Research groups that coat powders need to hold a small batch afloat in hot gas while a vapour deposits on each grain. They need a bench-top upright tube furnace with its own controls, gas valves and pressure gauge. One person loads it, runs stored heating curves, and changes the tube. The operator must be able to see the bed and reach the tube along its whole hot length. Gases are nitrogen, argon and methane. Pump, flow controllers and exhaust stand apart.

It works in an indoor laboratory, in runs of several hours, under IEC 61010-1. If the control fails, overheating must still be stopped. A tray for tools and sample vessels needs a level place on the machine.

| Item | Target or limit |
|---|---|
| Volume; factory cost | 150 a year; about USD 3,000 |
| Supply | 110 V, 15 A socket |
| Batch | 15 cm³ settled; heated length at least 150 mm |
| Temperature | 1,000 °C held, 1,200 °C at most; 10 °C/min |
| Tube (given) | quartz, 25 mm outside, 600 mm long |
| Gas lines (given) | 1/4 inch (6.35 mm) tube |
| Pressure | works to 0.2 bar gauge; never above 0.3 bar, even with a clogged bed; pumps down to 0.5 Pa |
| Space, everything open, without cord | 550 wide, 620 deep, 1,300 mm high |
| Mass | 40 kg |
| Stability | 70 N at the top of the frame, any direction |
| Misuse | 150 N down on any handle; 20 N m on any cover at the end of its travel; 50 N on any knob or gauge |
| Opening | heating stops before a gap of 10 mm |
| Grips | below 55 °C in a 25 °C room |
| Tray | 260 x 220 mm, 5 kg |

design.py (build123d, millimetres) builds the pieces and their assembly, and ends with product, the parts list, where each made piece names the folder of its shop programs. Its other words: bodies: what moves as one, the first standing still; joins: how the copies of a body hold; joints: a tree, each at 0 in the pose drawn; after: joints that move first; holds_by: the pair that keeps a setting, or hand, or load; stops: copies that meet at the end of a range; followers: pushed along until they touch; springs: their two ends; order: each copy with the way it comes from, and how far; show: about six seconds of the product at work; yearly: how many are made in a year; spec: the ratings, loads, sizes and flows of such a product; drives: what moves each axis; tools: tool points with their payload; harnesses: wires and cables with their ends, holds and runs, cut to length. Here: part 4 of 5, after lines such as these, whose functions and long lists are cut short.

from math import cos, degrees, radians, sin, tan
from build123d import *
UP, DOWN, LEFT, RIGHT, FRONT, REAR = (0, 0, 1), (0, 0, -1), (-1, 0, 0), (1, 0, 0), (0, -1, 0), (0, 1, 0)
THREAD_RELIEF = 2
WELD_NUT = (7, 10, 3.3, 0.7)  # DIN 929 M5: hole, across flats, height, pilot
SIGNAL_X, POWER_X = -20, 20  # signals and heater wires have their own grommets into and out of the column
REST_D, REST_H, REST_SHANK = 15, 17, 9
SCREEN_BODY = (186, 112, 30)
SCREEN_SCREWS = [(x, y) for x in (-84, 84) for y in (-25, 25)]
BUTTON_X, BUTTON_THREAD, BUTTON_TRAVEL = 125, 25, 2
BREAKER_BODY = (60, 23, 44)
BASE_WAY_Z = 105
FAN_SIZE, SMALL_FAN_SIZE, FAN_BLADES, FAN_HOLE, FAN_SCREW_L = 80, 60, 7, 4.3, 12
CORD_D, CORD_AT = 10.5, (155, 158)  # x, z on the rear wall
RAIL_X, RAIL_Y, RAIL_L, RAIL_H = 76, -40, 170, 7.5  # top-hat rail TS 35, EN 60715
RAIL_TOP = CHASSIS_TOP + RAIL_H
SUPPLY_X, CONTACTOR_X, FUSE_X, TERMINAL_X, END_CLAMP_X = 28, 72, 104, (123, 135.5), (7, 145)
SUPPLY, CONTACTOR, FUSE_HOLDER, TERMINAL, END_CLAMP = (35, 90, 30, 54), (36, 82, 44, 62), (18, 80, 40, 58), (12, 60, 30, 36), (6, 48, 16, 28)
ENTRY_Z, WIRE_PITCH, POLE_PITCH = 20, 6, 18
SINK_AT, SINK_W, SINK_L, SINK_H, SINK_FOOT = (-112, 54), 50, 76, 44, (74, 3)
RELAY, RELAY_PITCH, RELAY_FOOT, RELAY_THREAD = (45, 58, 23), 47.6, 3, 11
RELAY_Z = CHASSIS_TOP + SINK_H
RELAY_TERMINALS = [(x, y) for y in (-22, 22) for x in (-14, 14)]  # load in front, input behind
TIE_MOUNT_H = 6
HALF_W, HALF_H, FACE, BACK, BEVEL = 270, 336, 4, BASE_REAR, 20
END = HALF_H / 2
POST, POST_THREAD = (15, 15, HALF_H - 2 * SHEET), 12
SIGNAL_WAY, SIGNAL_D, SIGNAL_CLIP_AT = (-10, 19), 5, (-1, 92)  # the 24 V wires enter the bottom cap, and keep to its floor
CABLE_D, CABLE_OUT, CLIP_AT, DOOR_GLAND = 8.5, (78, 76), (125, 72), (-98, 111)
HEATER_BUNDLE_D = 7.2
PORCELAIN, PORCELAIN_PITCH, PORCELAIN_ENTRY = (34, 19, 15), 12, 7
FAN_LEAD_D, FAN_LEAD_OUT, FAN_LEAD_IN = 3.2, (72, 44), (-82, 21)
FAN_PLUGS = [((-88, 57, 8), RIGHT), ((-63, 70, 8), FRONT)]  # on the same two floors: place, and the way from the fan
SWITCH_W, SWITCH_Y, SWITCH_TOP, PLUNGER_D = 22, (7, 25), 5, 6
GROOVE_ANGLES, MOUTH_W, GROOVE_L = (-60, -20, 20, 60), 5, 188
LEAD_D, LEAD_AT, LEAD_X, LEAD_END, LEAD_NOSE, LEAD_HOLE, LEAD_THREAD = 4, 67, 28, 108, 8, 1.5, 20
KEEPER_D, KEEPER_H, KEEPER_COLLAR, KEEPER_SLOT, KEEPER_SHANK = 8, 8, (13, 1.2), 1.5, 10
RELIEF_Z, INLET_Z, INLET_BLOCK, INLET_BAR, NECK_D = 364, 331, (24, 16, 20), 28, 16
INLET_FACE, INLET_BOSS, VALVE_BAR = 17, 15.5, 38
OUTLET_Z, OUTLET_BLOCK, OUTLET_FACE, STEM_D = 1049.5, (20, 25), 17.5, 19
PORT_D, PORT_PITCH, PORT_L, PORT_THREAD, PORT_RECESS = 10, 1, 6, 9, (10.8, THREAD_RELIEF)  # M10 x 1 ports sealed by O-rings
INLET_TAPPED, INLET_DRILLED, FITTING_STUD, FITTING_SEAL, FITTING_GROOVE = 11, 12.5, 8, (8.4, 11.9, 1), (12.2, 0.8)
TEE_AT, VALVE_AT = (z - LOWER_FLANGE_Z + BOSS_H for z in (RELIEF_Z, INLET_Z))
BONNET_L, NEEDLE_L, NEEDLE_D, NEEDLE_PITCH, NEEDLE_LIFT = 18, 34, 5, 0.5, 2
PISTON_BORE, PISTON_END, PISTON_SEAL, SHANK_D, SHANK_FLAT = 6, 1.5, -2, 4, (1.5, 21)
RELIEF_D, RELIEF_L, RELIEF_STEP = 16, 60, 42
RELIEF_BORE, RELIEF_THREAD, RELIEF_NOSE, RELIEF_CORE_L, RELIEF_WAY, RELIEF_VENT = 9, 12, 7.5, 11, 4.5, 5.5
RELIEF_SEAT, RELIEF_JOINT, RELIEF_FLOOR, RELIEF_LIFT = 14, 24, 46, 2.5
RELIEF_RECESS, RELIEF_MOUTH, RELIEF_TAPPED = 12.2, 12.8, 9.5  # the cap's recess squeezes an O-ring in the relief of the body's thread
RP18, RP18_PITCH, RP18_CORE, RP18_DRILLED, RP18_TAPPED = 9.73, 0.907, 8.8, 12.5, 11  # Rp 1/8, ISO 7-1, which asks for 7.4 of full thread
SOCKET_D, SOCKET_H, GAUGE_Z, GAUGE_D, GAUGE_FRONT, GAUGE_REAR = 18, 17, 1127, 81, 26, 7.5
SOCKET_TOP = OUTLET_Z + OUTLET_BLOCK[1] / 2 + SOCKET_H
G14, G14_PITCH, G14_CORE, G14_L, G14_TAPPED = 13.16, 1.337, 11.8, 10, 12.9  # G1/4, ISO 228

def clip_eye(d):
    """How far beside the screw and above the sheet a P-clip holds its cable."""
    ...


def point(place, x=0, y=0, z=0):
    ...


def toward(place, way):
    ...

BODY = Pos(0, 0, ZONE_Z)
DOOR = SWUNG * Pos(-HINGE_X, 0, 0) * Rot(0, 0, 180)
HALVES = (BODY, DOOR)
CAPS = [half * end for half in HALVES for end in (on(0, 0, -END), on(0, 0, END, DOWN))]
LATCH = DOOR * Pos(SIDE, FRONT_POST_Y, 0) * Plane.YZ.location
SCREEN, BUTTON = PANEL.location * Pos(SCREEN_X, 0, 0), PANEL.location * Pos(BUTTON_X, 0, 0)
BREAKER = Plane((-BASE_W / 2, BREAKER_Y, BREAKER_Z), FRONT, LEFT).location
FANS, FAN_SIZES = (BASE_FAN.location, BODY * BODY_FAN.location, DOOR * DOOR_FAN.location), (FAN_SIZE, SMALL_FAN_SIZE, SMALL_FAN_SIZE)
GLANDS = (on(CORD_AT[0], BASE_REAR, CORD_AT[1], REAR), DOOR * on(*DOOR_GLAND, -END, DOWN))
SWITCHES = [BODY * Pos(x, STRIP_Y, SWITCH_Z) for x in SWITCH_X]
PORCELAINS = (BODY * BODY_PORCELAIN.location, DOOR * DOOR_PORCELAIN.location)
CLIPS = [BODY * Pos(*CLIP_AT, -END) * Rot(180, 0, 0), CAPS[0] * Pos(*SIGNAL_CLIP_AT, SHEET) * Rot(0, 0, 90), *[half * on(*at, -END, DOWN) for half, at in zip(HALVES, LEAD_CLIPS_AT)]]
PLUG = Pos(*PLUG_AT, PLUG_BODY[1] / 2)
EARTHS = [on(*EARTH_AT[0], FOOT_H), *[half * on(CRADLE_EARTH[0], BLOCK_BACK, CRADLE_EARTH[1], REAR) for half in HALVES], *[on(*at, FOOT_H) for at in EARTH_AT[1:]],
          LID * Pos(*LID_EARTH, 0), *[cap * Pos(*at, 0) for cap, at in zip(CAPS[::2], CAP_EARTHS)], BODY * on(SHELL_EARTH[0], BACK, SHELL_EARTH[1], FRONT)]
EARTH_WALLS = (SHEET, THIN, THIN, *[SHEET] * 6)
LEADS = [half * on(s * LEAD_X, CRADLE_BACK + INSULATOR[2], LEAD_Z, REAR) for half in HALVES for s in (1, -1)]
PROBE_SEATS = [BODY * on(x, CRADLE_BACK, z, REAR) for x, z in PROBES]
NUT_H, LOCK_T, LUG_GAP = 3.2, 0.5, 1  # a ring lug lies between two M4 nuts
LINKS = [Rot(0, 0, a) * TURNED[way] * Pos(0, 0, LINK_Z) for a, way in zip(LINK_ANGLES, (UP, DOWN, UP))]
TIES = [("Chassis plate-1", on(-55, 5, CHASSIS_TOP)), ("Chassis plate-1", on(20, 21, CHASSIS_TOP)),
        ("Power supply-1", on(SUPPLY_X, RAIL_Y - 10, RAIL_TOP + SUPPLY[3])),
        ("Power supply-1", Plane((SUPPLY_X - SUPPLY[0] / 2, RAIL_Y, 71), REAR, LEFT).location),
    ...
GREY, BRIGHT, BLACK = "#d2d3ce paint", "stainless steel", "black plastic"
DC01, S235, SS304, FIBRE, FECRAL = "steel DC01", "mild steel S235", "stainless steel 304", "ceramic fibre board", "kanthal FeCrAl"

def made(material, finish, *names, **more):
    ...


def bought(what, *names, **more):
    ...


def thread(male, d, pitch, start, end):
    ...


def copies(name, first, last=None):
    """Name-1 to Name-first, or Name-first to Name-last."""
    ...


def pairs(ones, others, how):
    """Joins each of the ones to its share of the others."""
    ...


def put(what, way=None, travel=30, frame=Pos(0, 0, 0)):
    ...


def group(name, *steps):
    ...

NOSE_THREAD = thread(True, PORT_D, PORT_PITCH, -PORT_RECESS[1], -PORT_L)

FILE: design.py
INLET_PORTS = [thread(False, PORT_D, PORT_PITCH, (s * (face - start), 0, z), (s * (face - end), 0, z)) for s, z, face, start, end in (
    (1, VALVE_AT, INLET_BLOCK[0] / 2, PORT_RECESS[1], PORT_THREAD), (-1, TEE_AT, INLET_BLOCK[0] / 2, PORT_RECESS[1], PORT_THREAD), (-1, VALVE_AT, INLET_FACE, 0, INLET_TAPPED))]
SCREEN_UNIT, BUTTON_UNIT = "touch screen 7 inch 24 V 6 W RS-485", "latching push button 25 mm 24 V 3 A"
BREAKER_UNIT, FAN_UNIT = "rocker circuit breaker 2-pole 125 V 15 A with 30 mA leakage trip", "fan with brushless motor, 80 x 25, 24 V 2 W"
SMALL_FAN_UNIT, PLUG_UNIT = "fan with brushless motor and locked-rotor signal, 60 x 20, 24 V 3 W", "moulded mains plug NEMA 5-15P, 125 V 15 A"
HINGE_UNIT, GAUGE_UNIT, SWITCH_UNIT = "stainless butt hinge 80 x 56", "pressure gauge 80 mm, -0.1 to 0.06 MPa, G1/4", "plunger door switch 1 NO + 1 NC, 24 V 3 A, for 125 C"

PIECES = {
    **made(DC01, GREY, "Base pan", "Left side", "Right side", "Lid rail", "Base lid", "Column back", "Column web", "Flange bracket", "Body shell", "Door shell",
           "Body bottom cap", "Body top cap", "Door bottom cap", "Door cap", "Notch wall", "Lower hatch", "Upper hatch"),
    **made(S235, GREY, "Cap lug", "Column brace", "Brace bar", "Foot bar", "Column", "Column bridge", "Column foot", "Column cap", "Door stop"),
    **made("galvanised steel DX51D", "zinc steel", "Chassis plate", "Screen clamp"),
    **made(S235, "blackened steel", "Rear post"),
    **made(S235, "blackened steel", "Front post", threads=[thread(False, 6, 1, (POST[0] / 2, 0, 0), (-POST[0] / 2, 0, 0))]),
    **made(SS304, "chrome", "Tube guard", "Vent strip", "Latch"),
    **made(SS304, BRIGHT, "Inner shell", "Flange cap", "Flange collar", "Pressure ring", "Outlet stem", "Outlet stub", "Relief poppet", "Relief spring"),
    **made(SS304, BRIGHT, "Rest stud", threads=[thread(True, 6, 1, -THREAD_RELIEF, -REST_SHANK)]),
    **made(SS304, BRIGHT, "Keeper", threads=[thread(True, 6, 1, -THREAD_RELIEF, -KEEPER_SHANK)]),
    **made(SS304, BRIGHT, "Inlet body", threads=INLET_PORTS),
    **made(SS304, BRIGHT, "Outlet body", threads=[thread(False, PORT_D, PORT_PITCH, (OUTLET_FACE - PORT_RECESS[1], 0, 0), (OUTLET_FACE - PORT_THREAD, 0, 0))]),
    **made(SS304, BRIGHT, "Gauge socket", threads=[thread(False, G14, G14_PITCH, SOCKET_H, SOCKET_H - G14_TAPPED)]),
    **made(SS304, BRIGHT, "Valve bonnet", threads=[NOSE_THREAD, thread(False, NEEDLE_D, NEEDLE_PITCH, PISTON_END + NEEDLE_LIFT, BONNET_L)]),
    **made("stainless steel 17-4PH", BRIGHT, "Valve needle", threads=[thread(True, NEEDLE_D, NEEDLE_PITCH, PISTON_END + 3 * NEEDLE_PITCH, BONNET_L + 1)]),  # from bar that comes aged, H1025
    **made(SS304, BRIGHT, "Relief cap", threads=[thread(False, RELIEF_THREAD, 1, RELIEF_JOINT + THREAD_RELIEF, RELIEF_JOINT + RELIEF_TAPPED),
                                                 thread(False, RP18, RP18_PITCH, RELIEF_L, RELIEF_L - RP18_TAPPED)]),
    **made("brass C360", "brass", "Relief body", threads=[NOSE_THREAD, thread(True, RELIEF_THREAD, 1, RELIEF_JOINT + THREAD_RELIEF, RELIEF_JOINT + RELIEF_NOSE)]),
    **made("aluminium 6061-T6", "black anodised aluminium", "Inlet knob", "Outlet knob"),
    **made("aluminium 6061-T6", "#d0101e paint", "Handle"),
    **made("phenolic laminate", BLACK, "Handle pad", "Friction disc", "Latch washer"),
    **made("aluminium 6063-T6", "aluminium", "Heat sink"),
    **made("FR4", "green plastic", "Controller board"),
    # Alumina fibre board of the 1430 C grade, with a hardening wash; here and on the ceramics "plastic" only gives the colour of the bare material
    **made(FIBRE, "#f6efe8 plastic", "Body block", "Door block", "Upper filler", "Lower filler", "Flank packing", "Back packing"),
    **made(FECRAL, "blackened steel", "Heating coil"),
    **made(FECRAL, BRIGHT, "Coil link"),
    **made(FECRAL, BRIGHT, "Lead rod", threads=[thread(True, LEAD_D, 0.7, (LEAD_X, LEAD_END - LEAD_THREAD, 0), (LEAD_X, LEAD_END, 0))]),
    **made("ceramic steatite", "white plastic", "Terminal plate"),
    **made("ceramic Al2O3", "white plastic", "Coil pin"),
    **made("quartz glass", "clear", "Quartz tube"),
    **made("PTFE", "white plastic", "Tube seat"),
    **bought("porous quartz glass frit 20.5 x 4, pores 40 to 100 um", "Frit", material="quartz glass", finish="quartz glass", grams=2),
    **bought(SCREEN_UNIT, "Screen case", finish="#858896 plastic", grams=620,
             threads=[thread(False, 4, 0.7, (x, y, -SCREEN_BODY[2]), (x, y, 8 - SCREEN_BODY[2])) for x, y in SCREEN_SCREWS]),
    **bought(SCREEN_UNIT, "Screen glass", finish="#f4f4f6 plastic", grams=60),
    **bought(BUTTON_UNIT, "Button case", finish="chrome", grams=35, threads=[thread(True, BUTTON_THREAD, 1, 0, -16)]),
    **bought(BUTTON_UNIT, "Button plunger", finish=BRIGHT, grams=8),
    **bought("panel nut M25 x 1", "Button nut", finish=BRIGHT, grams=5, threads=[thread(False, BUTTON_THREAD, 1, 0, 3)]),
    **bought(BREAKER_UNIT, "Breaker case", finish=BLACK, material="PA6 V0", grams=110),
    **bought(BREAKER_UNIT, "Breaker rocker", finish="#1f62c4 plastic", material="PA6 V0", grams=6),
    **bought(FAN_UNIT, "Fan frame", finish=BLACK, material="PBT-GF30 V0", grams=60),
    **bought(FAN_UNIT, "Fan rotor", finish=BLACK, material="PBT-GF30 V0", grams=30),
    **bought(SMALL_FAN_UNIT, "Body fan frame", "Door fan frame", finish=BLACK, material="PBT-GF30 V0", grams=40),
    **bought(SMALL_FAN_UNIT, "Body fan rotor", "Door fan rotor", finish=BLACK, material="PBT-GF30 V0", grams=20),
    **bought(PLUG_UNIT, "Mains plug", finish=BLACK, material="PVC", grams=34),
    **bought(PLUG_UNIT, "Plug blade", finish="brass", material="brass C260", grams=1.2),
    **bought(PLUG_UNIT, "Plug earth pin", finish="brass", material="brass C260", grams=3),
    **bought(HINGE_UNIT, "Hinge fixed leaf", "Hinge door leaf", finish=BRIGHT, material=SS304, grams=55),
    **bought(GAUGE_UNIT, "Gauge case", finish="chrome", material=SS304, grams=230,
             threads=[thread(True, G14, G14_PITCH, (0, SOCKET_TOP - GAUGE_Z, 0), (0, SOCKET_TOP - GAUGE_Z - G14_L, 0))]),
    **bought(GAUGE_UNIT, "Gauge dial", finish="white paint", grams=8),
    **bought(GAUGE_UNIT, "Gauge pointer", finish="black paint", grams=1),
    **bought(GAUGE_UNIT, "Gauge marker", finish="black paint", grams=0.1),
    **bought(GAUGE_UNIT, "Gauge window", finish="clear", material="glass", grams=15),
    **bought(SWITCH_UNIT, "Door switch", finish=BLACK, material="PBT-GF30 V0", grams=12),
    **bought(SWITCH_UNIT, "Door switch plunger", finish=BLACK, material="PBT-GF30 V0", grams=1),
    **bought("top-hat rail TS 35 x 7.5, 170 long", "DIN rail", finish="zinc steel", material=DC01, grams=65),
    **bought("DIN rail power supply 110 V to 24 V 30 W", "Power supply", finish="dark grey plastic", grams=130),
    **bought("DIN rail contactor 2-pole 25 A, coil 24 V DC 3 W", "Contactor", finish="light grey plastic", grams=230),
    **bought("DIN rail fuse holder with fuse 10 x 38, 15 A", "Fuse holder", finish="white plastic", grams=65),
    **bought("DIN rail terminal block 2-pole 2.5 mm2 24 A", "Terminal block", finish="grey plastic", grams=22),
    **bought("porcelain terminal block 3-pole 2.5 mm2 24 A 450 V, for 350 C", "Porcelain block", finish="white plastic", material="ceramic steatite", grams=24),
    **bought("DIN rail end clamp 6 wide", "End clamp", finish="grey plastic", material="PA6 V0", grams=6),
    **bought("solid state relay 25 A 240 V, input 3 to 32 V DC", "Solid state relay", finish=BLACK, grams=110),
    **bought("thermocouple type K in alumina sheath 4 x 76, flanged, with screw terminals", "Thermocouple", finish="white plastic", material="ceramic Al2O3", grams=20),
    **bought("compression fitting 1/4 inch tube, stud M10 x 1 to ISO 9974-2", "Inlet fitting", finish=BRIGHT, material="stainless steel 316", grams=32,
             threads=[thread(True, PORT_D, PORT_PITCH, -THREAD_RELIEF, -FITTING_STUD)]),
    **bought("profile seal DIN 3869, 8.4 x 11.9 x 1", "Fitting seal", finish="black rubber", material="rubber FKM", grams=0.1),
    **bought("PTFE gauge washer G1/4", "Gauge washer", finish="white plastic", material="PTFE", grams=0.9),
    **bought("self-adhesive rubber strip 70 x 6 x 3", "Clamp cushion", finish="black rubber", material="rubber EPDM", grams=1.5),
    **bought("rubber foot 26 x 12 with steel bush for M4", "Foot", finish="black rubber", material="rubber", grams=7),
    **bought("rubber foot 26 x 7 with steel bush for M4", "Bar foot", finish="black rubber", material="rubber", grams=4),
    **bought("grommet 25 x 20 x 3", "Column grommet", finish="black rubber", material="silicone", grams=2),
    **bought("grommet 16 x 13 x 1.5", "Lead grommet", finish="black rubber", material="silicone", grams=1),
    **bought("grommet 20 x 16 x 1.5", "Signal grommet", "Cable grommet", finish="black rubber", material="silicone", grams=1.5),
    **bought("blanking plug 16 for 3 mm", "Column plug", finish=BLACK, material="PA6", grams=1),
    **bought("blanking plug 16.4 for 1.5 mm", "Door plug", finish=BLACK, material="PA6", grams=1),
    **bought("self-adhesive tie mount 19 x 19", "Tie mount", finish="white plastic", material="PA6", grams=1),
    **bought("cushioned P-clip 8", "Cable clip", finish="black paint", material=DC01, grams=3),
    **bought("cushioned P-clip 5", "Signal clip", finish="black paint", material=DC01, grams=2.5),
    **bought("cushioned P-clip 3", "Lead clip", finish="black paint", material=DC01, grams=2),
    **bought("cable gland M20 x 1.5 for 6 to 12", "Cord gland", finish=BLACK, material="PA6", grams=10, threads=[thread(True, 20, 1.5, 0, -9)]),
    **bought("gland lock nut M20 x 1.5", "Cord gland nut", finish=BLACK, material="PA6", grams=2, threads=[thread(False, 20, 1.5, 0, 6)]),
    **bought("gland lock nut M16 x 1.5", "Gland nut", finish=BLACK, material="PA6", grams=1, threads=[thread(False, 16, 1.5, 0, 4)]),
    **bought("shoulder screw ISO 7379 8 x 16 M6", "Latch pivot", finish=BRIGHT, material=SS304, grams=14, threads=[thread(True, 6, 1, 0, -11)]),
    **bought("toothed lock washer DIN 6798 M4", "Earth washer", finish=BRIGHT, material=SS304, grams=0.2),
    **bought("toothed lock washer DIN 6798 M6", "Bolt washer", finish=BRIGHT, material=SS304, grams=0.4),
    **bought("GLAND M16", "Gland", finish=BLACK),
    **bought("ISO7380 M4x8", "Lid screw", "Screen screw", "Chassis screw", "Rail screw", "Sink screw", "Column cap screw", "Shell screw", "Guard screw", "Clip screw", "Strip screw",
             "Hatch screw", "Collar screw", "Bar foot screw", finish=BRIGHT),
    **bought("ISO7380 M4x10", "Foot screw", "Relay screw", "Cap screw", finish=BRIGHT),
    **bought("ISO7380 M4x12", "Handle screw", finish=BRIGHT),
    **bought("weld nut DIN 929 M5", "Bracket nut", finish="steel", material=S235, grams=2, threads=[thread(False, 5, 0.8, -WELD_NUT[3], WELD_NUT[2])]),
    **bought("ISO7380 M5x10", "Bracket screw", finish=BRIGHT),
    **bought("ISO7380 M5x12", "Hinge screw", "Stop screw", finish=BRIGHT),
    **bought("ISO4762 M3x6", "Board screw"),
    **bought("ISO4762 M4x16", "Upper flange screw", "Lower flange screw", finish=BRIGHT),
    **bought("ISO4762 M6x12", "Body bolt"),
    **bought("ISO4762 M6x16", "Column bolt"),
    **bought("ISO4026 M3x6", "Knob screw"),
    **bought("thread-forming fan screw 5 x 12, low head", "Fan screw", finish="zinc steel", material="cold-heading steel C10C", grams=2, threads=[thread(True, 5, -1.6, 0, -FAN_SCREW_L)]),
    **bought("ISO4032 M3", "Shell nut", "Block nut", finish=BRIGHT),
    **bought("ISO10511 M3", "Switch nut", finish=BRIGHT),
    **bought("ISO4035 M4", "Backing nut", finish=BRIGHT),
    **bought("ISO4032 M4", "Earth nut", "Terminal nut", finish=BRIGHT),
    **bought("CLINCH M4", "Lid nut", "Foot nut", "Chassis nut", "Guard nut", "Clip nut", "Hatch nut"),
    **bought("CLINCH M6", "Rest nut", "Column nut", "Body nut"),
    **bought("STANDOFF M4x8", "Chassis standoff"),
    **bought("STANDOFF M3x10", "Board standoff"),
    # The studs in the stainless inner shells are of the hardened stainless kind, not zinc-plated
    **bought("STUD M4x12", "Earth stud"),
    **bought("STUD M3x12", "Shell stud"),
    **bought("STUD M3x20", "Block stud"),
    **bought("STUD M3x16", "Striker"),  # the kind without a thread, a clinch pin
    **bought("ISO7380 M3x20", "Switch screw", finish=BRIGHT),
    **bought("hardened dowel pin ISO 8734 4 x 16", "Latch stop pin", finish="steel", material="bearing steel 100Cr6", grams=1.6),
    **bought("multi-turn wave spring washer 12 x 8.5, free 6, 40 N at 3", "Wave washer", finish="blackened steel", material="spring steel", grams=0.5),
    **bought("ORING 24x4", "Tube O-ring", material="silicone", finish="red plastic"),
    **bought("ORING 8x1.5", "Port O-ring", material="rubber FKM"),
    **bought("ORING 10.5x1", "Exhaust O-ring", material="rubber FKM"),
    **bought("ORING 5x1", "Relief O-ring", material="silicone", finish="red plastic"),  # 50 Shore A
    **bought("ORING 3.5x1.5", "Needle O-ring", material="rubber FKM"),
}

# The second half of the copies of each of these swings with the door
IN_BOTH_HALVES = {"Notch wall": 4, "Cap lug": 8, "Front post": 4, "Rear post": 4, "Cap screw": 16, "Shell screw": 8, "Hinge screw": 8, "Heating coil": 8, "Coil link": 6,
                  "Upper filler": 2, "Lower filler": 2, "Flank packing": 4, "Back packing": 4, "Lead rod": 4, "Inner shell": 2, "Vent strip": 4, "Strip screw": 8,
                  "Terminal plate": 2, "Terminal nut": 8, "Shell stud": 4, "Shell nut": 4, "Lead grommet": 2, "Lead clip": 2, "Backing nut": 4,
                  "Porcelain block": 2, "Block stud": 4, "Block nut": 4}
ON_DOOR = ([copy for name, count in IN_BOTH_HALVES.items() for copy in copies(name, count // 2 + 1, count)]
           + [f"{name}-1" for name in ("Door shell", "Door block", "Coil pin", "Handle", "Handle pad", "Door plug", "Gland", "Gland nut",
                                        "Latch washer", "Friction disc", "Wave washer", "Latch pivot", "Latch stop pin")]
           + [f"Door {name}-1" for name in ("bottom cap", "cap", "fan frame")] + copies("Fan screw", 9, 12) + ["Clip screw-4", "Clip nut-4"]
           + [copy for name in ("Hinge door leaf", "Handle screw", "Tube guard", "Striker") for copy in copies(name, 2)]
           + copies("Guard nut", 8) + copies("Guard screw", 8) + ["Earth stud-3", "Earth stud-8"]
           + [f"Earth {name}-{k}" for name in ("washer", "nut") for k in (5, 6, 15, 16)])
BASE_STUDS = ["Earth stud-1", "Earth stud-4", "Earth stud-5"]
CAP_NAMES, BLOCKS = ["Body bottom cap-1", "Body top cap-1", "Door bottom cap-1", "Door cap-1"], ["Body block-1", "Door block-1"]
PACKINGS = [f"{name} packing-{2 * k + n}" for k in (0, 1) for name, n in (("Flank", 1), ("Back", 1), ("Back", 2), ("Flank", 2))]  # in the order of the coils


def cap_steps(k):
    """Notch wall and lugs are welded into an end cap."""
    return [put(CAP_NAMES[k]), put(f"Notch wall-{k + 1}", UP, 45, CAPS[k]), put(copies("Cap lug", 2 * k + 1, 2 * k + 2), UP, 45, CAPS[k])]


def earth_steps(studs, way, frame=Pos(0, 0, 0), travel=30):
    """Two toothed washers and two nuts go onto each of these studs."""
    return [put([f"Earth {name}-{2 * stud - n}" for stud in studs], way, travel, frame) for n in (1, 0) for name in ("washer", "nut")]


def heater_steps(k):
    """Block, coils and inner shell of one half, which go into the housing from the front as one."""
    half, first = HALVES[k], 4 * k + 1
    return [group(f"element {k + 1}", put(BLOCKS[k]),
                  *[put(name, REAR, 70, half * Rot(0, 0, a)) for n, a in enumerate(GROOVE_ANGLES) for name in (f"Heating coil-{first + n}", PACKINGS[4 * k + n])],
                  *[put(f"Coil link-{3 * k + n + 1}", REAR, 50, half * link) for n, link in enumerate(LINKS)],
                  *[put(f"Lead rod-{2 * k + n + 1}", REAR, 40, half * Rot(0, 0, a)) for n, a in enumerate(GROOVE_ANGLES[::3])],
                  put(f"Upper filler-{k + 1}", UP, 70), put(f"Lower filler-{k + 1}", DOWN, 70), put(copies("Backing nut", 2 * k + 1, 2 * k + 2), REAR, 30, half)),
            group(f"cradle {k + 1}", put(f"Inner shell-{k + 1}"),
                  put([f"Earth stud-{k + 2}"] + copies("Shell stud", 2 * k + 1, 2 * k + 2) + ([] if k else copies("Shell stud", 5, 8)), FRONT, 20, half)),
            group(f"heater {k + 1}", put(f"@cradle {k + 1}"), put(f"@element {k + 1}", FRONT, 130, half), put(f"Terminal plate-{k + 1}", REAR, 30, half),
                  put(copies("Shell nut", 2 * k + 1, 2 * k + 2), REAR, 30, half),
                  *[put([f"Terminal nut-{first + n}", f"Terminal nut-{first + n + 2}"], REAR, 30, half) for n in range(k + 1)],
                  *earth_steps([k + 2], REAR, half)[:2 * k + 2],
                  *([put("Coil pin-1", FRONT, 20, half * Rot(0, 0, GROOVE_ANGLES[-1]))] if k else []))]


def heater_in(k):
    return [put(f"@heater {k + 1}", FRONT, 125, HALVES[k]), put(copies("Vent strip", 2 * k + 1, 2 * k + 2), FRONT, 30, HALVES[k]),
            put(copies("Strip screw", 4 * k + 1, 4 * k + 4), FRONT, 30, HALVES[k])]


def valve_steps(k, knob):
    return [group(f"needle {k}", put(f"Valve needle-{k}"), put(f"Needle O-ring-{k}", LEFT)),
            group(f"valve {k}", put(f"Valve bonnet-{k}"), put(f"Port O-ring-{k}", LEFT), put(f"@needle {k}", LEFT, 50)),
            put(f"@valve {k}", RIGHT), put(knob, RIGHT), put(f"Knob screw-{k}", REAR, 15)]


def seal_steps(k, way):
    return [put(name, way, 50) for name in (f"Flange collar-{k}", f"Tube O-ring-{2 * k}", f"Pressure ring-{k}", f"Tube O-ring-{2 * k - 1}")]


ORDER = [
    # The welded base, its inserts and its switchgear. Each weldment is coated after its last weld, before anything is screwed to it
    put("Base pan-1"), put(copies("Foot nut", 4), UP), put(copies("Chassis standoff", 4) + BASE_STUDS, DOWN, 20),
    put("Column brace-1", UP, 200), put("Brace bar-1", UP), put("Left side-1", LEFT), put("Right side-1", RIGHT),
    *[step for k in (1, 2) for step in (group(f"rail {k}", put(f"Lid rail-{k}"), put(copies("Lid nut", 2 * k - 1, 2 * k), DOWN)), put(f"@rail {k}", UP, 50))],
    *[{"put": step["put"], "path": [[0, 0, 30], [0, -40, 0], [0, 0, 160]]} for step in earth_steps([1], UP)], *earth_steps([4, 5], UP),
    group("back", put("Column back-1"), put(copies("Hatch nut", 8), FRONT)), group("heel", put("Column foot-1"), put(copies("Foot nut", 5, 6), UP)),
    group("column", put("Column-1"), put(copies("Column nut", 4) + copies("Bracket nut", 6), REAR), put(copies("Column web", 2), REAR, 50), put("@back", REAR, 50),
          put("Column bridge-1", UP), put("@heel", DOWN, 40), put(copies("Foot", 2), DOWN), put(copies("Foot screw", 5, 6), DOWN), put(copies("Column grommet", 2), FRONT),
          *[{"put": [f"Tie mount-{first + n}"], "path": [[aside, 0, 0], [0, 0, along], [0, 50, 0]]} for first, aside in ((8, 40), (11, -40)) for n, along in enumerate((-40, 60, 20))]),
    put("@column", REAR, 50), *[put(copies(name, 4), FRONT, 70) for name in ("Bolt washer", "Column bolt")],
    *[step for k in (1, 2) for step in (
        group(f"foot bar {k}", put(f"Foot bar-{k}"), *[put(copies(name, 2 * k - 1, 2 * k), DOWN) for name in ("Bar foot", "Bar foot screw")]), put(f"@foot bar {k}", DOWN))],
    put(copies("Foot screw", 4), DOWN),
    {"put": ["Fan frame-1", "Fan rotor-1"], "path": [[0, -40, 0], [0, 0, 170]]}, put(copies("Fan screw", 4), REAR), put("Cord gland-1", REAR), put("Cord gland nut-1", FRONT),
    group("chassis", put("Chassis plate-1"), put(copies("Chassis nut", 4) + copies("Board standoff", 6), DOWN), put("DIN rail-1", UP), put(copies("Rail screw", 2), UP),
          put(["Power supply-1", "Contactor-1", "Fuse holder-1"] + copies("Terminal block", 2) + copies("End clamp", 2), UP), put("Heat sink-1", UP), put(copies("Sink screw", 2), UP, 60),
          put("Solid state relay-1", UP), put(copies("Relay screw", 2), UP, 40), put(["Controller board-1"] + copies("Tie mount", 3), UP), put(copies("Board screw", 6), UP)),
    put("@chassis", UP, 200), put(copies("Chassis screw", 4), UP),
    put(["Screen case-1", "Screen glass-1"], UP, 50, SCREEN), *[put(copies(name, 2), DOWN, 35, SCREEN) for name in ("Clamp cushion", "Screen clamp")],
    {"put": copies("Screen screw", 4), "path": [toward(SCREEN, (0, 0, -15)), toward(SCREEN, (0, 130, 0))]},
    put(["Button case-1", "Button plunger-1"], UP, 50, BUTTON), put("Button nut-1", DOWN, 40, BUTTON),
    {"put": copies("Tie mount", 4, 6), "path": [[-3, 0, 0], [0, 0, 50], [-25, -10, 0], [0, 0, 100]]}, {"put": ["Tie mount-7"], "path": [toward(SCREEN, (0, 0, -25)), [0, 0, 130]]},
    put(["Mains plug-1", "Plug earth pin-1"] + copies("Plug blade", 2), REAR, 60), put(["Breaker case-1", "Breaker rocker-1"], LEFT, 60),
    # The fixed half
    group("bottom cap", *cap_steps(0), put(["Body nut-1", "Body nut-3"], FRONT, 15), put(["Clip nut-1", "Clip nut-3"], UP, 45), put(["Earth stud-7", "Clip nut-2"], DOWN), *earth_steps([7], UP),
          put(["Cable grommet-1", "Lead grommet-1"], DOWN), *[put([f"Door switch-{k}", f"Door switch plunger-{k}"], UP, 45) for k in (1, 2)],
          put(copies("Switch screw", 4), DOWN), put(copies("Switch nut", 4), UP), put("Signal grommet-1", REAR), put(["Body fan frame-1", "Body fan rotor-1"], UP, 50), put(copies("Fan screw", 5, 8), DOWN)),
    group("top cap", *cap_steps(1), put(["Body nut-2", "Body nut-4"], FRONT, 15)),
    *heater_steps(0),
    group("body", put("Body shell-1"), put(copies("Block stud", 2) + ["Earth stud-9"], REAR), *earth_steps([9], FRONT), put("Porcelain block-1", FRONT), put(copies("Block nut", 2), FRONT),
          put(copies("Rear post", 2), UP, 350), put(copies("Shell screw", 2), RIGHT), put(copies("Shell screw", 3, 4), LEFT),
          put("@bottom cap", DOWN, 50), put(copies("Front post", 2), UP, 350), put(copies("Cap screw", 4), DOWN), put("@top cap", UP, 50), put(copies("Cap screw", 5, 8), UP),
          put("Keeper-1", LEFT), put("Door stop-1", RIGHT), put(copies("Stop screw", 2), RIGHT)),
    put("@body", FRONT, 60), put(copies("Bolt washer", 5, 8), REAR, 60), put(copies("Body bolt", 4), REAR, 60),
    # The door
    group("door cap 1", *cap_steps(2), put(copies("Guard nut", 4) + ["Clip nut-4"], UP, 45), put(["Earth stud-8"] + copies("Block stud", 3, 4), DOWN),
          put(copies("Striker", 2), REAR, 20, DOOR), *earth_steps([8], UP), put("Lead grommet-2", DOWN), put("Porcelain block-2", UP, 45), put(copies("Block nut", 3, 4), UP),
          put(["Door fan frame-1", "Door fan rotor-1"], UP, 50), put(copies("Fan screw", 9, 12), DOWN)),
    group("door cap 2", *cap_steps(3), put(copies("Guard nut", 5, 8), DOWN, 45)),
    *heater_steps(1),
    group("door", put("Door shell-1"), put("Handle pad-1", REAR, 30, DOOR), put("Handle-1", REAR, 30, DOOR), put(copies("Handle screw", 2), FRONT, 30, DOOR),
          put(copies("Rear post", 3, 4), UP, 350), put(copies("Shell screw", 5, 8), REAR, 30, DOOR), put("@door cap 1", DOWN, 50), put(copies("Front post", 3, 4), UP, 350),
          put(copies("Cap screw", 9, 12), DOWN), put("Gland-1", DOWN), put("Gland nut-1", UP, 350), put("@door cap 2", UP, 50), put(copies("Cap screw", 13, 16), UP), put("Door plug-1", UP),
          *[put(f"{name}-1", UP, 40, LATCH) for name in ("Latch stop pin", "Friction disc", "Latch", "Latch washer", "Wave washer", "Latch pivot")],
          put("Tube guard-1", DOWN), put(copies("Guard screw", 4), DOWN), put("Tube guard-2", UP), put(copies("Guard screw", 5, 8), UP),
          *[put([f"Hinge fixed leaf-{k}", f"Hinge door leaf-{k}"], LEFT, 30, DOOR) for k in (1, 2)], put(copies("Hinge screw", 5, 8), LEFT, 40, DOOR)),
    put("@door", RIGHT, 80), put(copies("Hinge screw", 4), RIGHT), put(["Cable clip-1"] + copies("Lead clip", 2), DOWN), put("Signal clip-1", UP, 50), put("Clip screw-2", UP, 50),
    put(["Clip screw-1"] + copies("Clip screw", 3, 4), DOWN), *heater_in(0), *heater_in(1),
    # The fixed half's heater is connected through the service window, and the thermocouples go in there
    put(["Terminal nut-2", "Terminal nut-4"], REAR, 85), *earth_steps([2], REAR, travel=85)[2:], put(copies("Thermocouple", 2), REAR, 165), put(copies("Shell nut", 5, 8), REAR, 85),
    # Brackets, tube and gas parts
    put(copies("Flange bracket", 2), FRONT, 40), put(copies("Bracket screw", 6), FRONT),
    group("inlet", put("Flange cap-1"), put("Inlet body-1", DOWN), put("Tube seat-1", UP)),
    {"put": ["@inlet"], "path": [[0, 0, 80], [0, -120, 0]]},
    *valve_steps(1, "Inlet knob-1"),
    group("fitting", put("Inlet fitting-1"), put("Fitting seal-1", RIGHT)), put("@fitting", LEFT),
    group("poppet", put("Relief poppet-1"), put("Relief O-ring-1", RIGHT)),
    group("relief", put("Relief body-1"), put("Port O-ring-3", RIGHT), put("Exhaust O-ring-1", LEFT), put("@poppet", LEFT, 40), put("Relief spring-1", LEFT, 40),
          put("Relief cap-1", LEFT, 50)), put("@relief", LEFT),
    group("tube", put("Quartz tube-1"), put("Frit-1", DOWN, 300)),
    *[{"put": [name], "path": [[0, 0, 70], [0, -120, 0]]} for name in ("Tube O-ring-1", "Pressure ring-1", "Tube O-ring-2", "Flange collar-1")],
    put("@tube", UP, 650), put(copies("Lower flange screw", 3), DOWN, 16), *seal_steps(2, UP),
    group("outlet", put("Flange cap-2"), put("Outlet stem-1", UP), put("Outlet body-1", UP), put("Gauge socket-1", UP), put("Outlet stub-1", REAR), put("Tube seat-2", DOWN)),
    # The upper flange centres itself on the tube as its seals close, and is then screwed to its bracket
    put("@outlet", UP, 40), put(copies("Upper flange screw", 3), UP, 20), {"put": copies("Collar screw", 3), "path": [[0, 0, -45], [-6, 0, 0], [0, -150, 0]]},
    *valve_steps(2, "Outlet knob-1"),
    put("Gauge washer-1", UP), put([f"Gauge {name}-1" for name in ("case", "dial", "pointer", "marker", "window")], UP),
    # Covers
    put(["Lower hatch-1", "Upper hatch-1"], REAR), put(copies("Hatch screw", 8), REAR), put("Column cap-1", UP), put(copies("Column cap screw", 2) + ["Column plug-1"], UP),
    group("lid", put("Base lid-1"), put(copies("Rest nut", 4), DOWN), put("Earth stud-6", UP), *earth_steps([6], DOWN), put(copies("Rest stud", 4), UP)),
    {"put": ["@lid"], "path": [[0, 0, 30], [0, -350, 0]]}, put(copies("Lid screw", 4), UP),
]

VALVE_TURNS = 360 * NEEDLE_LIFT / NEEDLE_PITCH
# All that the gas touches behind the inlet valve's seat
GAS_SIDE = ([f"{name}-1" for name in ("Quartz tube", "Frit", "Inlet body", "Outlet stem", "Outlet body", "Outlet stub", "Gauge socket", "Gauge washer", "Gauge case",
                                      "Relief body", "Relief poppet", "Relief O-ring")]
            + [copy for name in ("Flange cap", "Flange collar", "Tube seat", "Valve bonnet", "Valve needle", "Needle O-ring") for copy in copies(name, 2)]
            + copies("Port O-ring", 3) + copies("Tube O-ring", 4)[::2])


# Supplies and what they feed
#   110 V, 11.3 A: plug > cord 3 x 2.5 > terminal block 2 > breaker > fuse (L) and terminal block 1 (N) > contactor and power supply.
#   Heater, 11.1 A: contactor > solid state relay > four coils of the body > door cable > four coils of the door > contactor.
#   The door cable is a sheathed silicone flex, gripped by a clip and a gland; it is renewed between its two porcelain blocks.
#   Earth: cord > stud in the base; a second stud > inner shell and housing of the fixed half > those of the door; a third stud > lid.
#   24 V, 0.8 A: power supply > fuse 1.5 A on the controller board > the three fans, and push button > board > screen (with RS-485).
#   The fans thus run on when the button is out; the lead of the door's fan crosses the hinge line in a sleeve of its own.
#   Safety loop, 24 V, 0.15 A: board > both door switches > limiter's relay on the board > contactor's coil and input of the solid state relay,
#   each of which the processor switches on its low side. The limiter needs no processor: it opens while a fan of the furnace stands,
#   and from 1260 C at the second thermocouple until the button is let out. Both thermocouples reach the board by type K cable.
#   The switches' break contacts lie in series too, and report the open door; where neither chain is closed a switch has stuck, and the processor locks the heater out.
#   The wires to the door's heater have a loop behind it, so that it draws out of its housing until its terminals are free.
def rail_end(copy, x, size, side):
    """The screw terminals in the rear (1) or front (-1) end of a unit on the rail."""
    return {"on": copy, "by": "ferrule", "at": [x, RAIL_Y + side * size[1] / 2, TERMINAL_Z], "out": [0, side, 0], "row": RIGHT, "pitch": WIRE_PITCH}


def ring_end(nut, place, height, out):
    return {"on": nut, "by": "ring M4", "at": point(place, z=height + NUT_H), "out": out, "row": toward(place, UP)}


def earth_end(stud, out):
    return ring_end(f"Earth nut-{2 * stud - 1}", EARTHS[stud - 1], EARTH_WALLS[stud - 1] + LOCK_T, out)


def breaker_end(x):
    return {"on": "Breaker case-1", "by": "spade 6.3", "at": point(BREAKER, x, 0, -BREAKER_BODY[2]), "out": RIGHT, "row": UP, "pitch": 12}


def relay_end(k, out):
    return {"on": "Solid state relay-1", "by": "fork M4", "at": point(Pos(*SINK_AT, RELAY_Z), *RELAY_TERMINALS[k - 1], RELAY[2]), "out": out, "row": UP}


def porcelain_end(k, side):
    """The side of a porcelain block that takes the furnace wires (1), or the door cable (-1)."""
    block = PORCELAINS[k - 1]
    return unit_end(f"Porcelain block-{k}", "ferrule", point(block, 0, side * PORCELAIN[1] / 2, PORCELAIN_ENTRY), toward(block, (0, side, 0)), toward(block, RIGHT), PORCELAIN_PITCH)


def board_end(ref):
    return {"board": "Controller board-1", "ref": ref, "keyed": "by the housing's colour"}


def unit_end(copy, by, at, out, row=RIGHT, pitch=5):
    return {"on": copy, "by": by, "at": at, "out": out, "row": row, "pitch": pitch}


def inline_end(k, side, mate):
    """One half of the plug pair that lies beside the fan of the fixed half (0) or of the door (1)."""
    at, way = FAN_PLUGS[k]
    return {"by": "JST SM 3", "mates": mate, "at": point(CAPS[2 * k], *at), "out": toward(HALVES[k], [side * v for v in way]), "row": UP, "body": ("frame", "door")[k]}


def through(half, *places):
    return [point(half, *place) for place in places]


def tie(k, bundle, aside=0):
    place = TIES[k - 1][1]
    return {"tie": f"Tie mount-{k}", "at": point(place, 0, aside, TIE_MOUNT_H + bundle / 2), "along": toward(place, RIGHT)}


def from_behind(end):
    """An end that is connected through the service window, once the heater is in."""
    return {**end, "after": "Strip screw-1"}


def clip(copy, place, d):
    return {"by": copy, "at": point(place, 0, *clip_eye(d)), "along": toward(place, RIGHT)}

def board_lead(name, ref, end, way, cover, nets, pins=(1, 2, 3, 4), size="AWG22", **holds):
    """Wires from one socket of the controller board to one unit in the base; they are sleeved where they pass mains wires."""
    return {"name": name, "after": "Breaker case-1", "ends": {"board": board_end(ref), "unit": end}, "holds": holds, "runs": [{"via": ["board", *way, "unit"], "cover": cover}],
            "wires": [[net, f"board.{pin}", f"unit.{k}", f"{size} {colour}", amps] for k, (pin, (net, colour, amps)) in enumerate(zip(pins, nets), 1)]}


TERMINAL_Z, NEUTRAL_X, AMPS, MAINS_AMPS = RAIL_TOP + ENTRY_Z, TERMINAL_X[0] - WIRE_PITCH / 2, 11.1, 11.3
LIVE, NEUTRAL, EARTH = (f"1.5 mm2 {colour} silicone" for colour in ("brown", "blue", "green-yellow"))
HOT_LIVE, HOT_NEUTRAL, HOT_EARTH = (f"1.5 mm2 {colour} mica glass nickel-plated" for colour in ("black", "blue", "green-yellow"))
DOOR_CORES = (("H2", "brown", AMPS), ("PE", "green-yellow"), ("H3", "blue", AMPS))
FAN_WIRES = (("+24V_F", "red", 0.13), ("GND", "black", 0.13), ("{}_STALL", "yellow", 0.001))
HARNESSES = [
    {"name": "Mains cord", "after": "Breaker case-1",
     "ends": {"mains": {"on": "Mains plug-1", "by": "mould", "at": point(PLUG), "out": LEFT},
              "strip": {"by": "strip", "at": [CORD_AT[0], 100, CORD_AT[1]], "along": FRONT},
              "t1": rail_end("Terminal block-2", TERMINAL_X[1], TERMINAL, -1),
              "pe": earth_end(1, LEFT)},
     "holds": {"gland": {"by": "Cord gland-1", "at": point(GLANDS[0], z=12), "along": FRONT}, "tie": tie(6, 8)},
     "runs": [["mains", 900, [130, 284, 6], [40, 310, 6], [15, 380, 6], [80, 420, 10], [135, 380, 70], [155, 340, 160], [172, 295, 225], [180, 235, 222], [163, 185, 176], "gland"],
              ["gland", 42, "strip"],
              {"via": ["strip", 142, [170, 55, 132], "tie", 140, [168, -80, 84], [146, -100, 58], "t1"], "cover": "sleeve"},  # live with the breaker off
              ["strip", 295, [140, 55, 130], [122, 50, 75], [115, 85, 45], "pe"]],
     "cables": [{"kind": "3x2.5 cable", "d": CORD_D, "from": "mains", "to": "strip",
                 "cores": [["L", "1", "1", "brown", MAINS_AMPS], ["N", "2", "2", "blue", MAINS_AMPS], ["PE", "3", "3", "green-yellow"]]}],
     "wires": [["L", "strip.1", "t1.1", "2.5 mm2 brown", MAINS_AMPS], ["N", "strip.2", "t1.2", "2.5 mm2 blue", MAINS_AMPS], ["PE", "strip.3", "pe.1", "2.5 mm2 green-yellow"]]},
    {"name": "Switchgear", "after": "Breaker case-1",
     "ends": {"t1": rail_end("Terminal block-2", TERMINAL_X[1], TERMINAL, 1), "t2": rail_end("Terminal block-1", NEUTRAL_X, TERMINAL, 1),
              "fuse": rail_end("Fuse holder-1", FUSE_X, FUSE_HOLDER, 1), "k2": rail_end("Contactor-1", CONTACTOR_X - POLE_PITCH / 2, CONTACTOR, 1),
              "line": breaker_end(20), "load": breaker_end(-16), "relay": relay_end(1, FRONT)},
     "holds": {"tie1": tie(1, 9), "tie2": tie(2, 9), "y": {"at": [82, 36, 36], "along": RIGHT}},
     "runs": [["line", 110, [-105, -32, 56], "tie1"], ["load", 90, "tie1"], ["relay", 115, [-112, 0, 82], [-88, 2, 50], "tie1"], ["tie1", 78, "tie2"], ["tie2", 65, [52, 26, 44], "k2"],
              ["tie2", 67, "y"], ["y", 46, "fuse"], ["y", 68, [113, 26, 42], "t2"], ["y", 90, [127, 32, 40], "t1"]],
     "wires": [["L", "t1.1", "line.1", LIVE, MAINS_AMPS], ["N", "t1.2", "line.2", NEUTRAL, MAINS_AMPS], ["L1", "load.1", "fuse.1", LIVE, MAINS_AMPS], ["N1", "load.2", "t2.1", NEUTRAL, MAINS_AMPS],
               ["L3", "k2.1", "relay.1", LIVE, AMPS]]},
    *[{"name": f"{name} feed", "after": "Breaker case-1",  # twin ferrules at the contactor
       "ends": {"from": rail_end(copy, x, size, -1), "k": rail_end("Contactor-1", CONTACTOR_X + pole, CONTACTOR, -1), "supply": rail_end("Power supply-1", SUPPLY_X + pole, SUPPLY, -1)},
       "runs": [["from", 80, [(x + CONTACTOR_X + pole) / 2, -108, TERMINAL_Z + pole], "k"], ["k", 85, [(SUPPLY_X + CONTACTOR_X) / 2 + pole, -112, TERMINAL_Z + pole], "supply"]],
       "wires": [[net, "from.1", "k.1", wire, MAINS_AMPS], [net, "k.1", "supply.1", wire, 0.3]]}
      for name, net, wire, copy, x, size, pole in (("Live", "L2", LIVE, "Fuse holder-1", FUSE_X, FUSE_HOLDER, -POLE_PITCH / 2),
                                                   ("Neutral", "N1", NEUTRAL, "Terminal block-1", NEUTRAL_X, TERMINAL, POLE_PITCH / 2))],
    {"name": "Heater", "after": "Clip screw-1",
     "ends": {"relay": relay_end(2, RIGHT), "k4": rail_end("Contactor-1", CONTACTOR_X + POLE_PITCH / 2, CONTACTOR, 1), "pe": earth_end(4, LEFT),
              "body in": from_behind(ring_end("Terminal nut-3", LEADS[1], 0, UP)), "body out": from_behind(ring_end("Terminal nut-1", LEADS[0], 0, RIGHT)),
              "body pe": from_behind(earth_end(2, RIGHT)), "body cap": earth_end(7, LEFT), "shell": earth_end(9, DOWN), "block": porcelain_end(1, 1)},
     "holds": {"base": {"at": [POWER_X, 68, BASE_WAY_Z - 5], "along": REAR}, **{name: tie(k, HEATER_BUNDLE_D) for k, name in enumerate(("low", "middle", "high"), 11)},
               "body": {"at": point(BODY, 14, BACK - 10, -52), "along": [-1, -1, -1]},
               "fork": {"at": point(BODY, 52, 118, -62), "along": [1, 0, 1]}, "earth": {"at": point(BODY, 44, 116, -124), "along": DOWN}},
     "runs": [["relay", 132, [-45, 28, 90], [8, 38, 96], "base"], ["k4", 120, [74, 28, 66], [32, 38, 95], "base"], ["pe", 140, [-5, 58, 30], [8, 36, 75], "base"],
              {"via": ["base", 150, [POWER_X, 132, BASE_WAY_Z], "low", 340, "middle", 115, "high", 70, point(BODY, 34, 140, -46), "body"], "cover": "sleeve"},
              ["body", 58, "body in"], ["body", 41, "fork"], ["fork", 62, point(BODY, 72, 120, -44), "block"], ["fork", 60, point(BODY, 60, 106, -84), "body out"],
              ["fork", 70, "earth"], ["earth", 46, "body pe"], ["earth", 66, "body cap"], ["fork", 55, "shell"]],
     "wires": [["H1", "relay.1", "body in.1", HOT_LIVE, AMPS], ["H2", "body out.1", "block.1", HOT_LIVE, AMPS], ["H3", "block.3", "k4.1", HOT_NEUTRAL, AMPS],
               *[["PE", a, b, HOT_EARTH] for a, b in (("pe.1", "body pe.1"), ("body pe.1", "body cap.1"), ("body cap.1", "shell.1"), ("shell.1", "block.2"))]]},
    {"name": "Door cable", "after": "Clip screw-1",
     "ends": {"body": porcelain_end(1, -1), "door": porcelain_end(2, -1),
              "body strip": {"by": "strip", "at": point(BODY, 68, 88, 28 - END), "along": [0, 0.4, 1]},
              "door strip": {"by": "strip", "at": point(GLANDS[1], z=-20), "along": UP, "body": "door"}},
     "holds": {"clip": clip("Cable clip-1", CLIPS[0], CABLE_D), "gland": {"by": "Gland-1", "at": point(GLANDS[1], z=12), "along": UP}},
     "runs": [["body", 64, "body strip"], ["body strip", 86, *through(BODY, (*CABLE_OUT, -END), (98, 66, -END - 10)), "clip"],
              ["clip", 320, [165, 58, 502], [185, 48, 470], [200, 28, 430], [230, -15, 408], "gland"], ["gland", 32, "door strip"],
              ["door strip", 92, point(DOOR, -78, 105, -128), "door"]],
     "cables": [{"kind": "3x1.5 silicone flex cable H05SS-F", "d": CABLE_D, "from": "body strip", "to": "door strip",
                 "cores": [[net, str(k), str(k), colour, *amps] for k, (net, colour, *amps) in enumerate(DOOR_CORES, 1)]}],
     "wires": [[net, f"{half}.{k}", f"{half} strip.{k}", f"1.5 mm2 {colour} silicone", *amps] for half in ("body", "door") for k, (net, colour, *amps) in enumerate(DOOR_CORES, 1)]},
    {"name": "Door heater", "after": "Clip screw-1",
     "ends": {"block": porcelain_end(2, 1), "door in": ring_end("Terminal nut-7", LEADS[3], 0, toward(DOOR, LEFT)), "door out": ring_end("Terminal nut-5", LEADS[2], 0, toward(DOOR, RIGHT)),
              "door pe": earth_end(3, toward(DOOR, RIGHT)), "door cap": earth_end(8, toward(DOOR, LEFT))},
     "holds": {"door": {"at": point(DOOR, 14, 112, -150), "along": toward(DOOR, (1, 0, 1))}},
     "runs": [["block", 30, "door"], ["door", 180, *through(DOOR, (0, 120, -122), (-50, 110, -122), (-78, 102, -108), (-70, 100, -90)), "door in"],
              ["door", 180, *through(DOOR, (30, 120, -110), (42, 118, -62), (68, 104, -58), (70, 100, -84)), "door out"],
              ["door", 165, *through(DOOR, (50, 108, -140), (96, 98, -136), (96, 94, -116), (50, 97, -114)), "door pe"], ["door", 42, "door cap"]],
     "wires": [["H2", "block.1", "door in.1", HOT_LIVE, AMPS], ["H3", "door out.1", "block.3", HOT_NEUTRAL, AMPS],
               ["PE", "block.2", "door cap.1", HOT_EARTH], ["PE", "door cap.1", "door pe.1", HOT_EARTH]]},
    {"name": "Lid earth", "after": "Breaker case-1", "ends": {"floor": earth_end(5, LEFT), "lid": earth_end(6, RIGHT)},
     "runs": [["floor", 290, [135, -140, 40], [165, -140, 90], [172, -105, 145], [140, -135, 178], "lid"]], "wires": [["PE", "floor.1", "lid.1", EARTH]]},
    board_lead("Supply lead", "J1", rail_end("Power supply-1", SUPPLY_X, SUPPLY, 1), [75, "tie", 105, [4, 10, 72], [20, 28, 60]], "grey sleeve",
               [("+24V_IN", "red", 0.8), ("GND", "black", 0.8)], tie=tie(4, 4)),
    board_lead("Button lead", "J2", unit_end("Button case-1", "solder", point(BUTTON, z=-34), toward(BUTTON, DOWN)), [115, "tie", 135, [95, -142, 95]], "twisted",
               [("+24V_F", "red", 0.45), ("+24V", "orange", 0.45)], pins=(1, 3), tie=tie(7, 4)),
    board_lead("Screen lead", "J3", unit_end("Screen case-1", "ferrule", point(SCREEN, -30, -15, -SCREEN_BODY[2]), toward(SCREEN, DOWN)), [105], "twisted",
               [("+24V", "red", 0.25), ("GND", "black", 0.25), ("A", "white", 0.02), ("B", "yellow", 0.02)]),
    board_lead("Coil lead", "J5", unit_end("Contactor-1", "ferrule", [CONTACTOR_X, RAIL_Y - 30, RAIL_TOP + CONTACTOR[2]], UP, pitch=WIRE_PITCH), [90, "tie", 70, [52, -70, 102]], "grey sleeve",
               [("SAFE", "orange", 0.13), ("COIL", "grey", 0.13)], tie=tie(3, 4)),
    board_lead("Base fan lead", "J6", unit_end("Fan frame-1", "lead", point(FANS[0], 20, FAN_SIZE / 2, 12), UP, pitch=2), [148, "tie", 78, [-68, 114, 124], [-80, 117, 141]], "grey sleeve",
               [("+24V_F", "red", 0.09), ("GND", "black", 0.09)], size="AWG24", tie=tie(5, 4)),
    {"name": "Relay lead", "after": "Breaker case-1",
     "ends": {"board": board_end("J4"), "plus": relay_end(3, [1, -1, 0]), "minus": relay_end(4, [1, -1, 0])},
     "holds": {"y": {"at": [-72, 42, 68], "along": [0, 1, 1]}},
     "runs": [{"via": ["board", 95, [-64, 0, 66], "y"], "cover": "grey sleeve"}, ["y", 75, [-82, 52, 95], [-104, 58, 96], "plus"], ["y", 42, "minus"]],
     "wires": [["SAFE", "board.1", "plus.1", "AWG22 orange", 0.02], ["HEAT", "board.2", "minus.1", "AWG22 violet", 0.02]]},
    {"name": "Interlock", "after": "Clip screw-1",
     "ends": {"board": board_end("J7"), "body fan": inline_end(0, 1, "Body fan lead.plug"), "door fan": inline_end(1, 1, "Door fan lead.plug"),
              **{f"switch {k}": unit_end(f"Door switch-{k}", "spade 2.8", point(switch, y=SWITCH_Y[1]), REAR) for k, switch in enumerate(SWITCHES, 1)}},
     "holds": {"low": tie(8, SIGNAL_D, 3), "middle": tie(9, SIGNAL_D, 3), "floor": clip("Signal clip-1", CLIPS[1], SIGNAL_D),
               "front": {"at": point(CAPS[0], SIGNAL_WAY[0], 72, 7), "along": FRONT}, "side": {"at": point(CAPS[0], -30, 58, 8), "along": LEFT},
               "body clip": clip("Lead clip-1", CLIPS[2], FAN_LEAD_D), "door clip": clip("Lead clip-2", CLIPS[3], FAN_LEAD_D)},
     "runs": [{"via": ["board", 325, [-24, -40, 95], [-24, 50, 120], [SIGNAL_X - 3, 132, BASE_WAY_Z + 2], "low", 340, "middle", 110, point(CAPS[0], SIGNAL_WAY[0], BACK, SIGNAL_WAY[1]),
                       "floor", 21, "front", 28, "side"], "cover": "sleeve"},
              ["side", 56, "switch 1"], ["side", 32, "switch 2"], ["side", 50, "body fan"],
              {"via": ["front", 150, *through(CAPS[0], (12, 54, 8), (56, 52, 12), (*FAN_LEAD_OUT, 0)), "body clip", 84, point(BODY, 150, 16, -END - 6), "door clip"], "cover": "sleeve"},
              {"via": ["door clip", 90, *through(CAPS[2], (*FAN_LEAD_IN, 0), (-66, 32, 12)), "door fan"], "cover": "sleeve"}],
     "wires": [["+24V", "board.1", "switch 1.1", "AWG22 orange PTFE", 0.15], ["ONE_SHUT", "switch 1.2", "switch 2.1", "AWG22 grey PTFE", 0.15],
               ["SHUT", "switch 2.2", "board.5", "AWG22 white PTFE", 0.15], ["+24V", "switch 1.1", "switch 2.3", "AWG22 orange PTFE", 0.001],
               ["ONE_OPEN", "switch 2.4", "switch 1.3", "AWG22 brown PTFE", 0.001], ["OPEN", "switch 1.4", "board.9", "AWG22 violet PTFE", 0.001],
               *[[net.format(name.upper()), f"board.{pin}", f"{name} fan.{k}", f"AWG22 {colour} PTFE", amps]
                 for name, pins in (("body", (2, 4, 3)), ("door", (8, 6, 7))) for k, (pin, (net, colour, amps)) in enumerate(zip(pins, FAN_WIRES), 1)]]},
    *[{"name": f"{name} fan lead", "after": "Clip screw-1",
       "ends": {"fan": unit_end(f"{name} fan frame-1", "lead", point(FANS[k + 1], way[0] * SMALL_FAN_SIZE / 2, y, 8), toward(HALVES[k], way), UP, 2),
                "plug": inline_end(k, -1, f"Interlock.{name.lower()} fan")},
       "runs": [["fan", length, "plug"]], "wires": [[net.format(name.upper()), f"plug.{n}", f"fan.{n}", f"AWG24 {colour}", amps] for n, (net, colour, amps) in enumerate(FAN_WIRES, 1)]}
      for k, (name, way, y, length) in enumerate((("Body", LEFT, -19, 44), ("Door", RIGHT, 25, 17)))],
    {"name": "Thermocouple lead", "after": "Shell nut-5",
     "ends": {"control": board_end("J8"), "limit": board_end("J10"),
              **{f"probe {k}": unit_end(f"Thermocouple-{k}", "screw", point(seat, z=16), REAR) for k, seat in enumerate(PROBE_SEATS, 1)}},
     "holds": {"base": {"at": [-30, 40, 128], "along": REAR}, "low": tie(8, 5, -3), "middle": tie(9, 5, -3), "high": tie(10, 5, -3)},
     "runs": [["control", 145, [-36, -25, 105], "base"], ["limit", 165, [-76, -25, 108], "base"], ["base", 190, [SIGNAL_X + 3, 132, BASE_WAY_Z - 2], "low", 340, "middle", 115, "high"],
              ["high", 120, "probe 1"], ["high", 145, "probe 2"]],
     "cables": [{"kind": "2x0.22 type K thermocouple cable, twisted, glass fibre", "d": 3, "from": end, "to": f"probe {k}",
                 "cores": [[f"{net}_P", "1", "1", "green"], [f"{net}_N", "2", "2", "white"]]} for k, end, net in ((1, "control", "TC"), (2, "limit", "LK"))]},
]

product = {
    "name": "Vertical fluidized bed CVD tube furnace",
    "yearly": 150,
    "pieces": PIECES,
    "bodies": {"frame": ["Base pan-1"], "door": ON_DOOR, "latch": ["Latch-1"],
               "inlet needle": ["Valve needle-1", "Needle O-ring-1", "Inlet knob-1", "Knob screw-1"],
               "outlet needle": ["Valve needle-2", "Needle O-ring-2", "Outlet knob-1", "Knob screw-2"],
               "poppet": ["Relief poppet-1", "Relief O-ring-1"], "pointer": ["Gauge pointer-1"], "button": ["Button plunger-1"], "rocker": ["Breaker rocker-1"],
               "switch plunger 1": ["Door switch plunger-1"], "switch plunger 2": ["Door switch plunger-2"],
               "base rotor": ["Fan rotor-1"], "body rotor": ["Body fan rotor-1"], "door rotor": ["Door fan rotor-1"]},
    "joins": [
        # TIG seams, spot welds, and projection welds at the nuts
        *pairs(["Left side-1", "Right side-1", "Column brace-1"], ["Base pan-1"], "weld"),
        *pairs(copies("Lid rail", 2), ["Left side-1", "Right side-1"], "weld"),
        *pairs(["Base pan-1", "Column brace-1"] + copies("Lid rail", 2), ["Brace bar-1"], "weld"),
        *pairs(copies("Column web", 2) + copies("Bracket nut", 6) + ["Column bridge-1", "Column foot-1"], ["Column-1"], "weld"),
        *pairs(copies("Column web", 2) + ["Column foot-1"], ["Column back-1"], "weld"),
        *pairs(copies("Notch wall", 4), CAP_NAMES, "weld"),
        *pairs(copies("Cap lug", 8), CAP_NAMES, "weld"),
        *pairs(["Inlet body-1", "Outlet stem-1"], copies("Flange cap", 2), "weld"),
        *pairs(["Outlet stem-1", "Gauge socket-1", "Outlet stub-1"], ["Outlet body-1"], "weld"),
        *[[f"Coil link-{3 * k + n}", f"Heating coil-{4 * k + n + m}", "weld"] for k in (0, 1) for n in (1, 2, 3) for m in (0, 1)],
        *pairs(copies("Lead rod", 4), [f"Heating coil-{k}" for k in (1, 4, 5, 8)], "weld"),
        ["Frit-1", "Quartz tube-1", "weld"],  # fused in on the glass lathe
        *pairs(copies("Tube O-ring", 4), ["Quartz tube-1"], "clamp"),  # the flange screws wedge them onto the tube, which nothing else grips
        *[join for ones in (copies("Heating coil", 8), PACKINGS, copies("Upper filler", 2), copies("Lower filler", 2)) for join in pairs(ones, BLOCKS, "glue")],
        ["Coil pin-1", "Door block-1", "glue"],
        # Adhesive pads
        *[[f"Tie mount-{k}", under, "glue"] for k, (under, _) in enumerate(TIES, 1)], *pairs(copies("Clamp cushion", 2), ["Base pan-1"], "glue"),
        # Only the dowel and the tube seats have a press fit; the others are clinched, and hold by the sheet that flows into their grooves
        *pairs(copies("Foot nut", 4) + copies("Chassis standoff", 4) + BASE_STUDS, ["Base pan-1"], "press"),
        *pairs(copies("Earth stud", 6, 9), ["Base lid-1", *CAP_NAMES[::2], "Body shell-1"], "press"),
        *pairs(copies("Lid nut", 4), copies("Lid rail", 2), "press"), *pairs(copies("Foot nut", 5, 6), ["Column foot-1"], "press"),
        *pairs(copies("Rest nut", 4), ["Base lid-1"], "press"),
        *pairs(copies("Chassis nut", 4) + copies("Board standoff", 6), ["Chassis plate-1"], "press"),
        *pairs(copies("Column nut", 4), ["Column-1"], "press"), *pairs(copies("Hatch nut", 8), ["Column back-1"], "press"),
        *pairs(copies("Body nut", 4), CAP_NAMES[:2] * 2, "press"),
        *pairs(copies("Clip nut", 3), CAP_NAMES[:1], "press"), ["Clip nut-4", CAP_NAMES[2], "press"],
        *pairs(copies("Guard nut", 8), CAP_NAMES[2:], "press"),
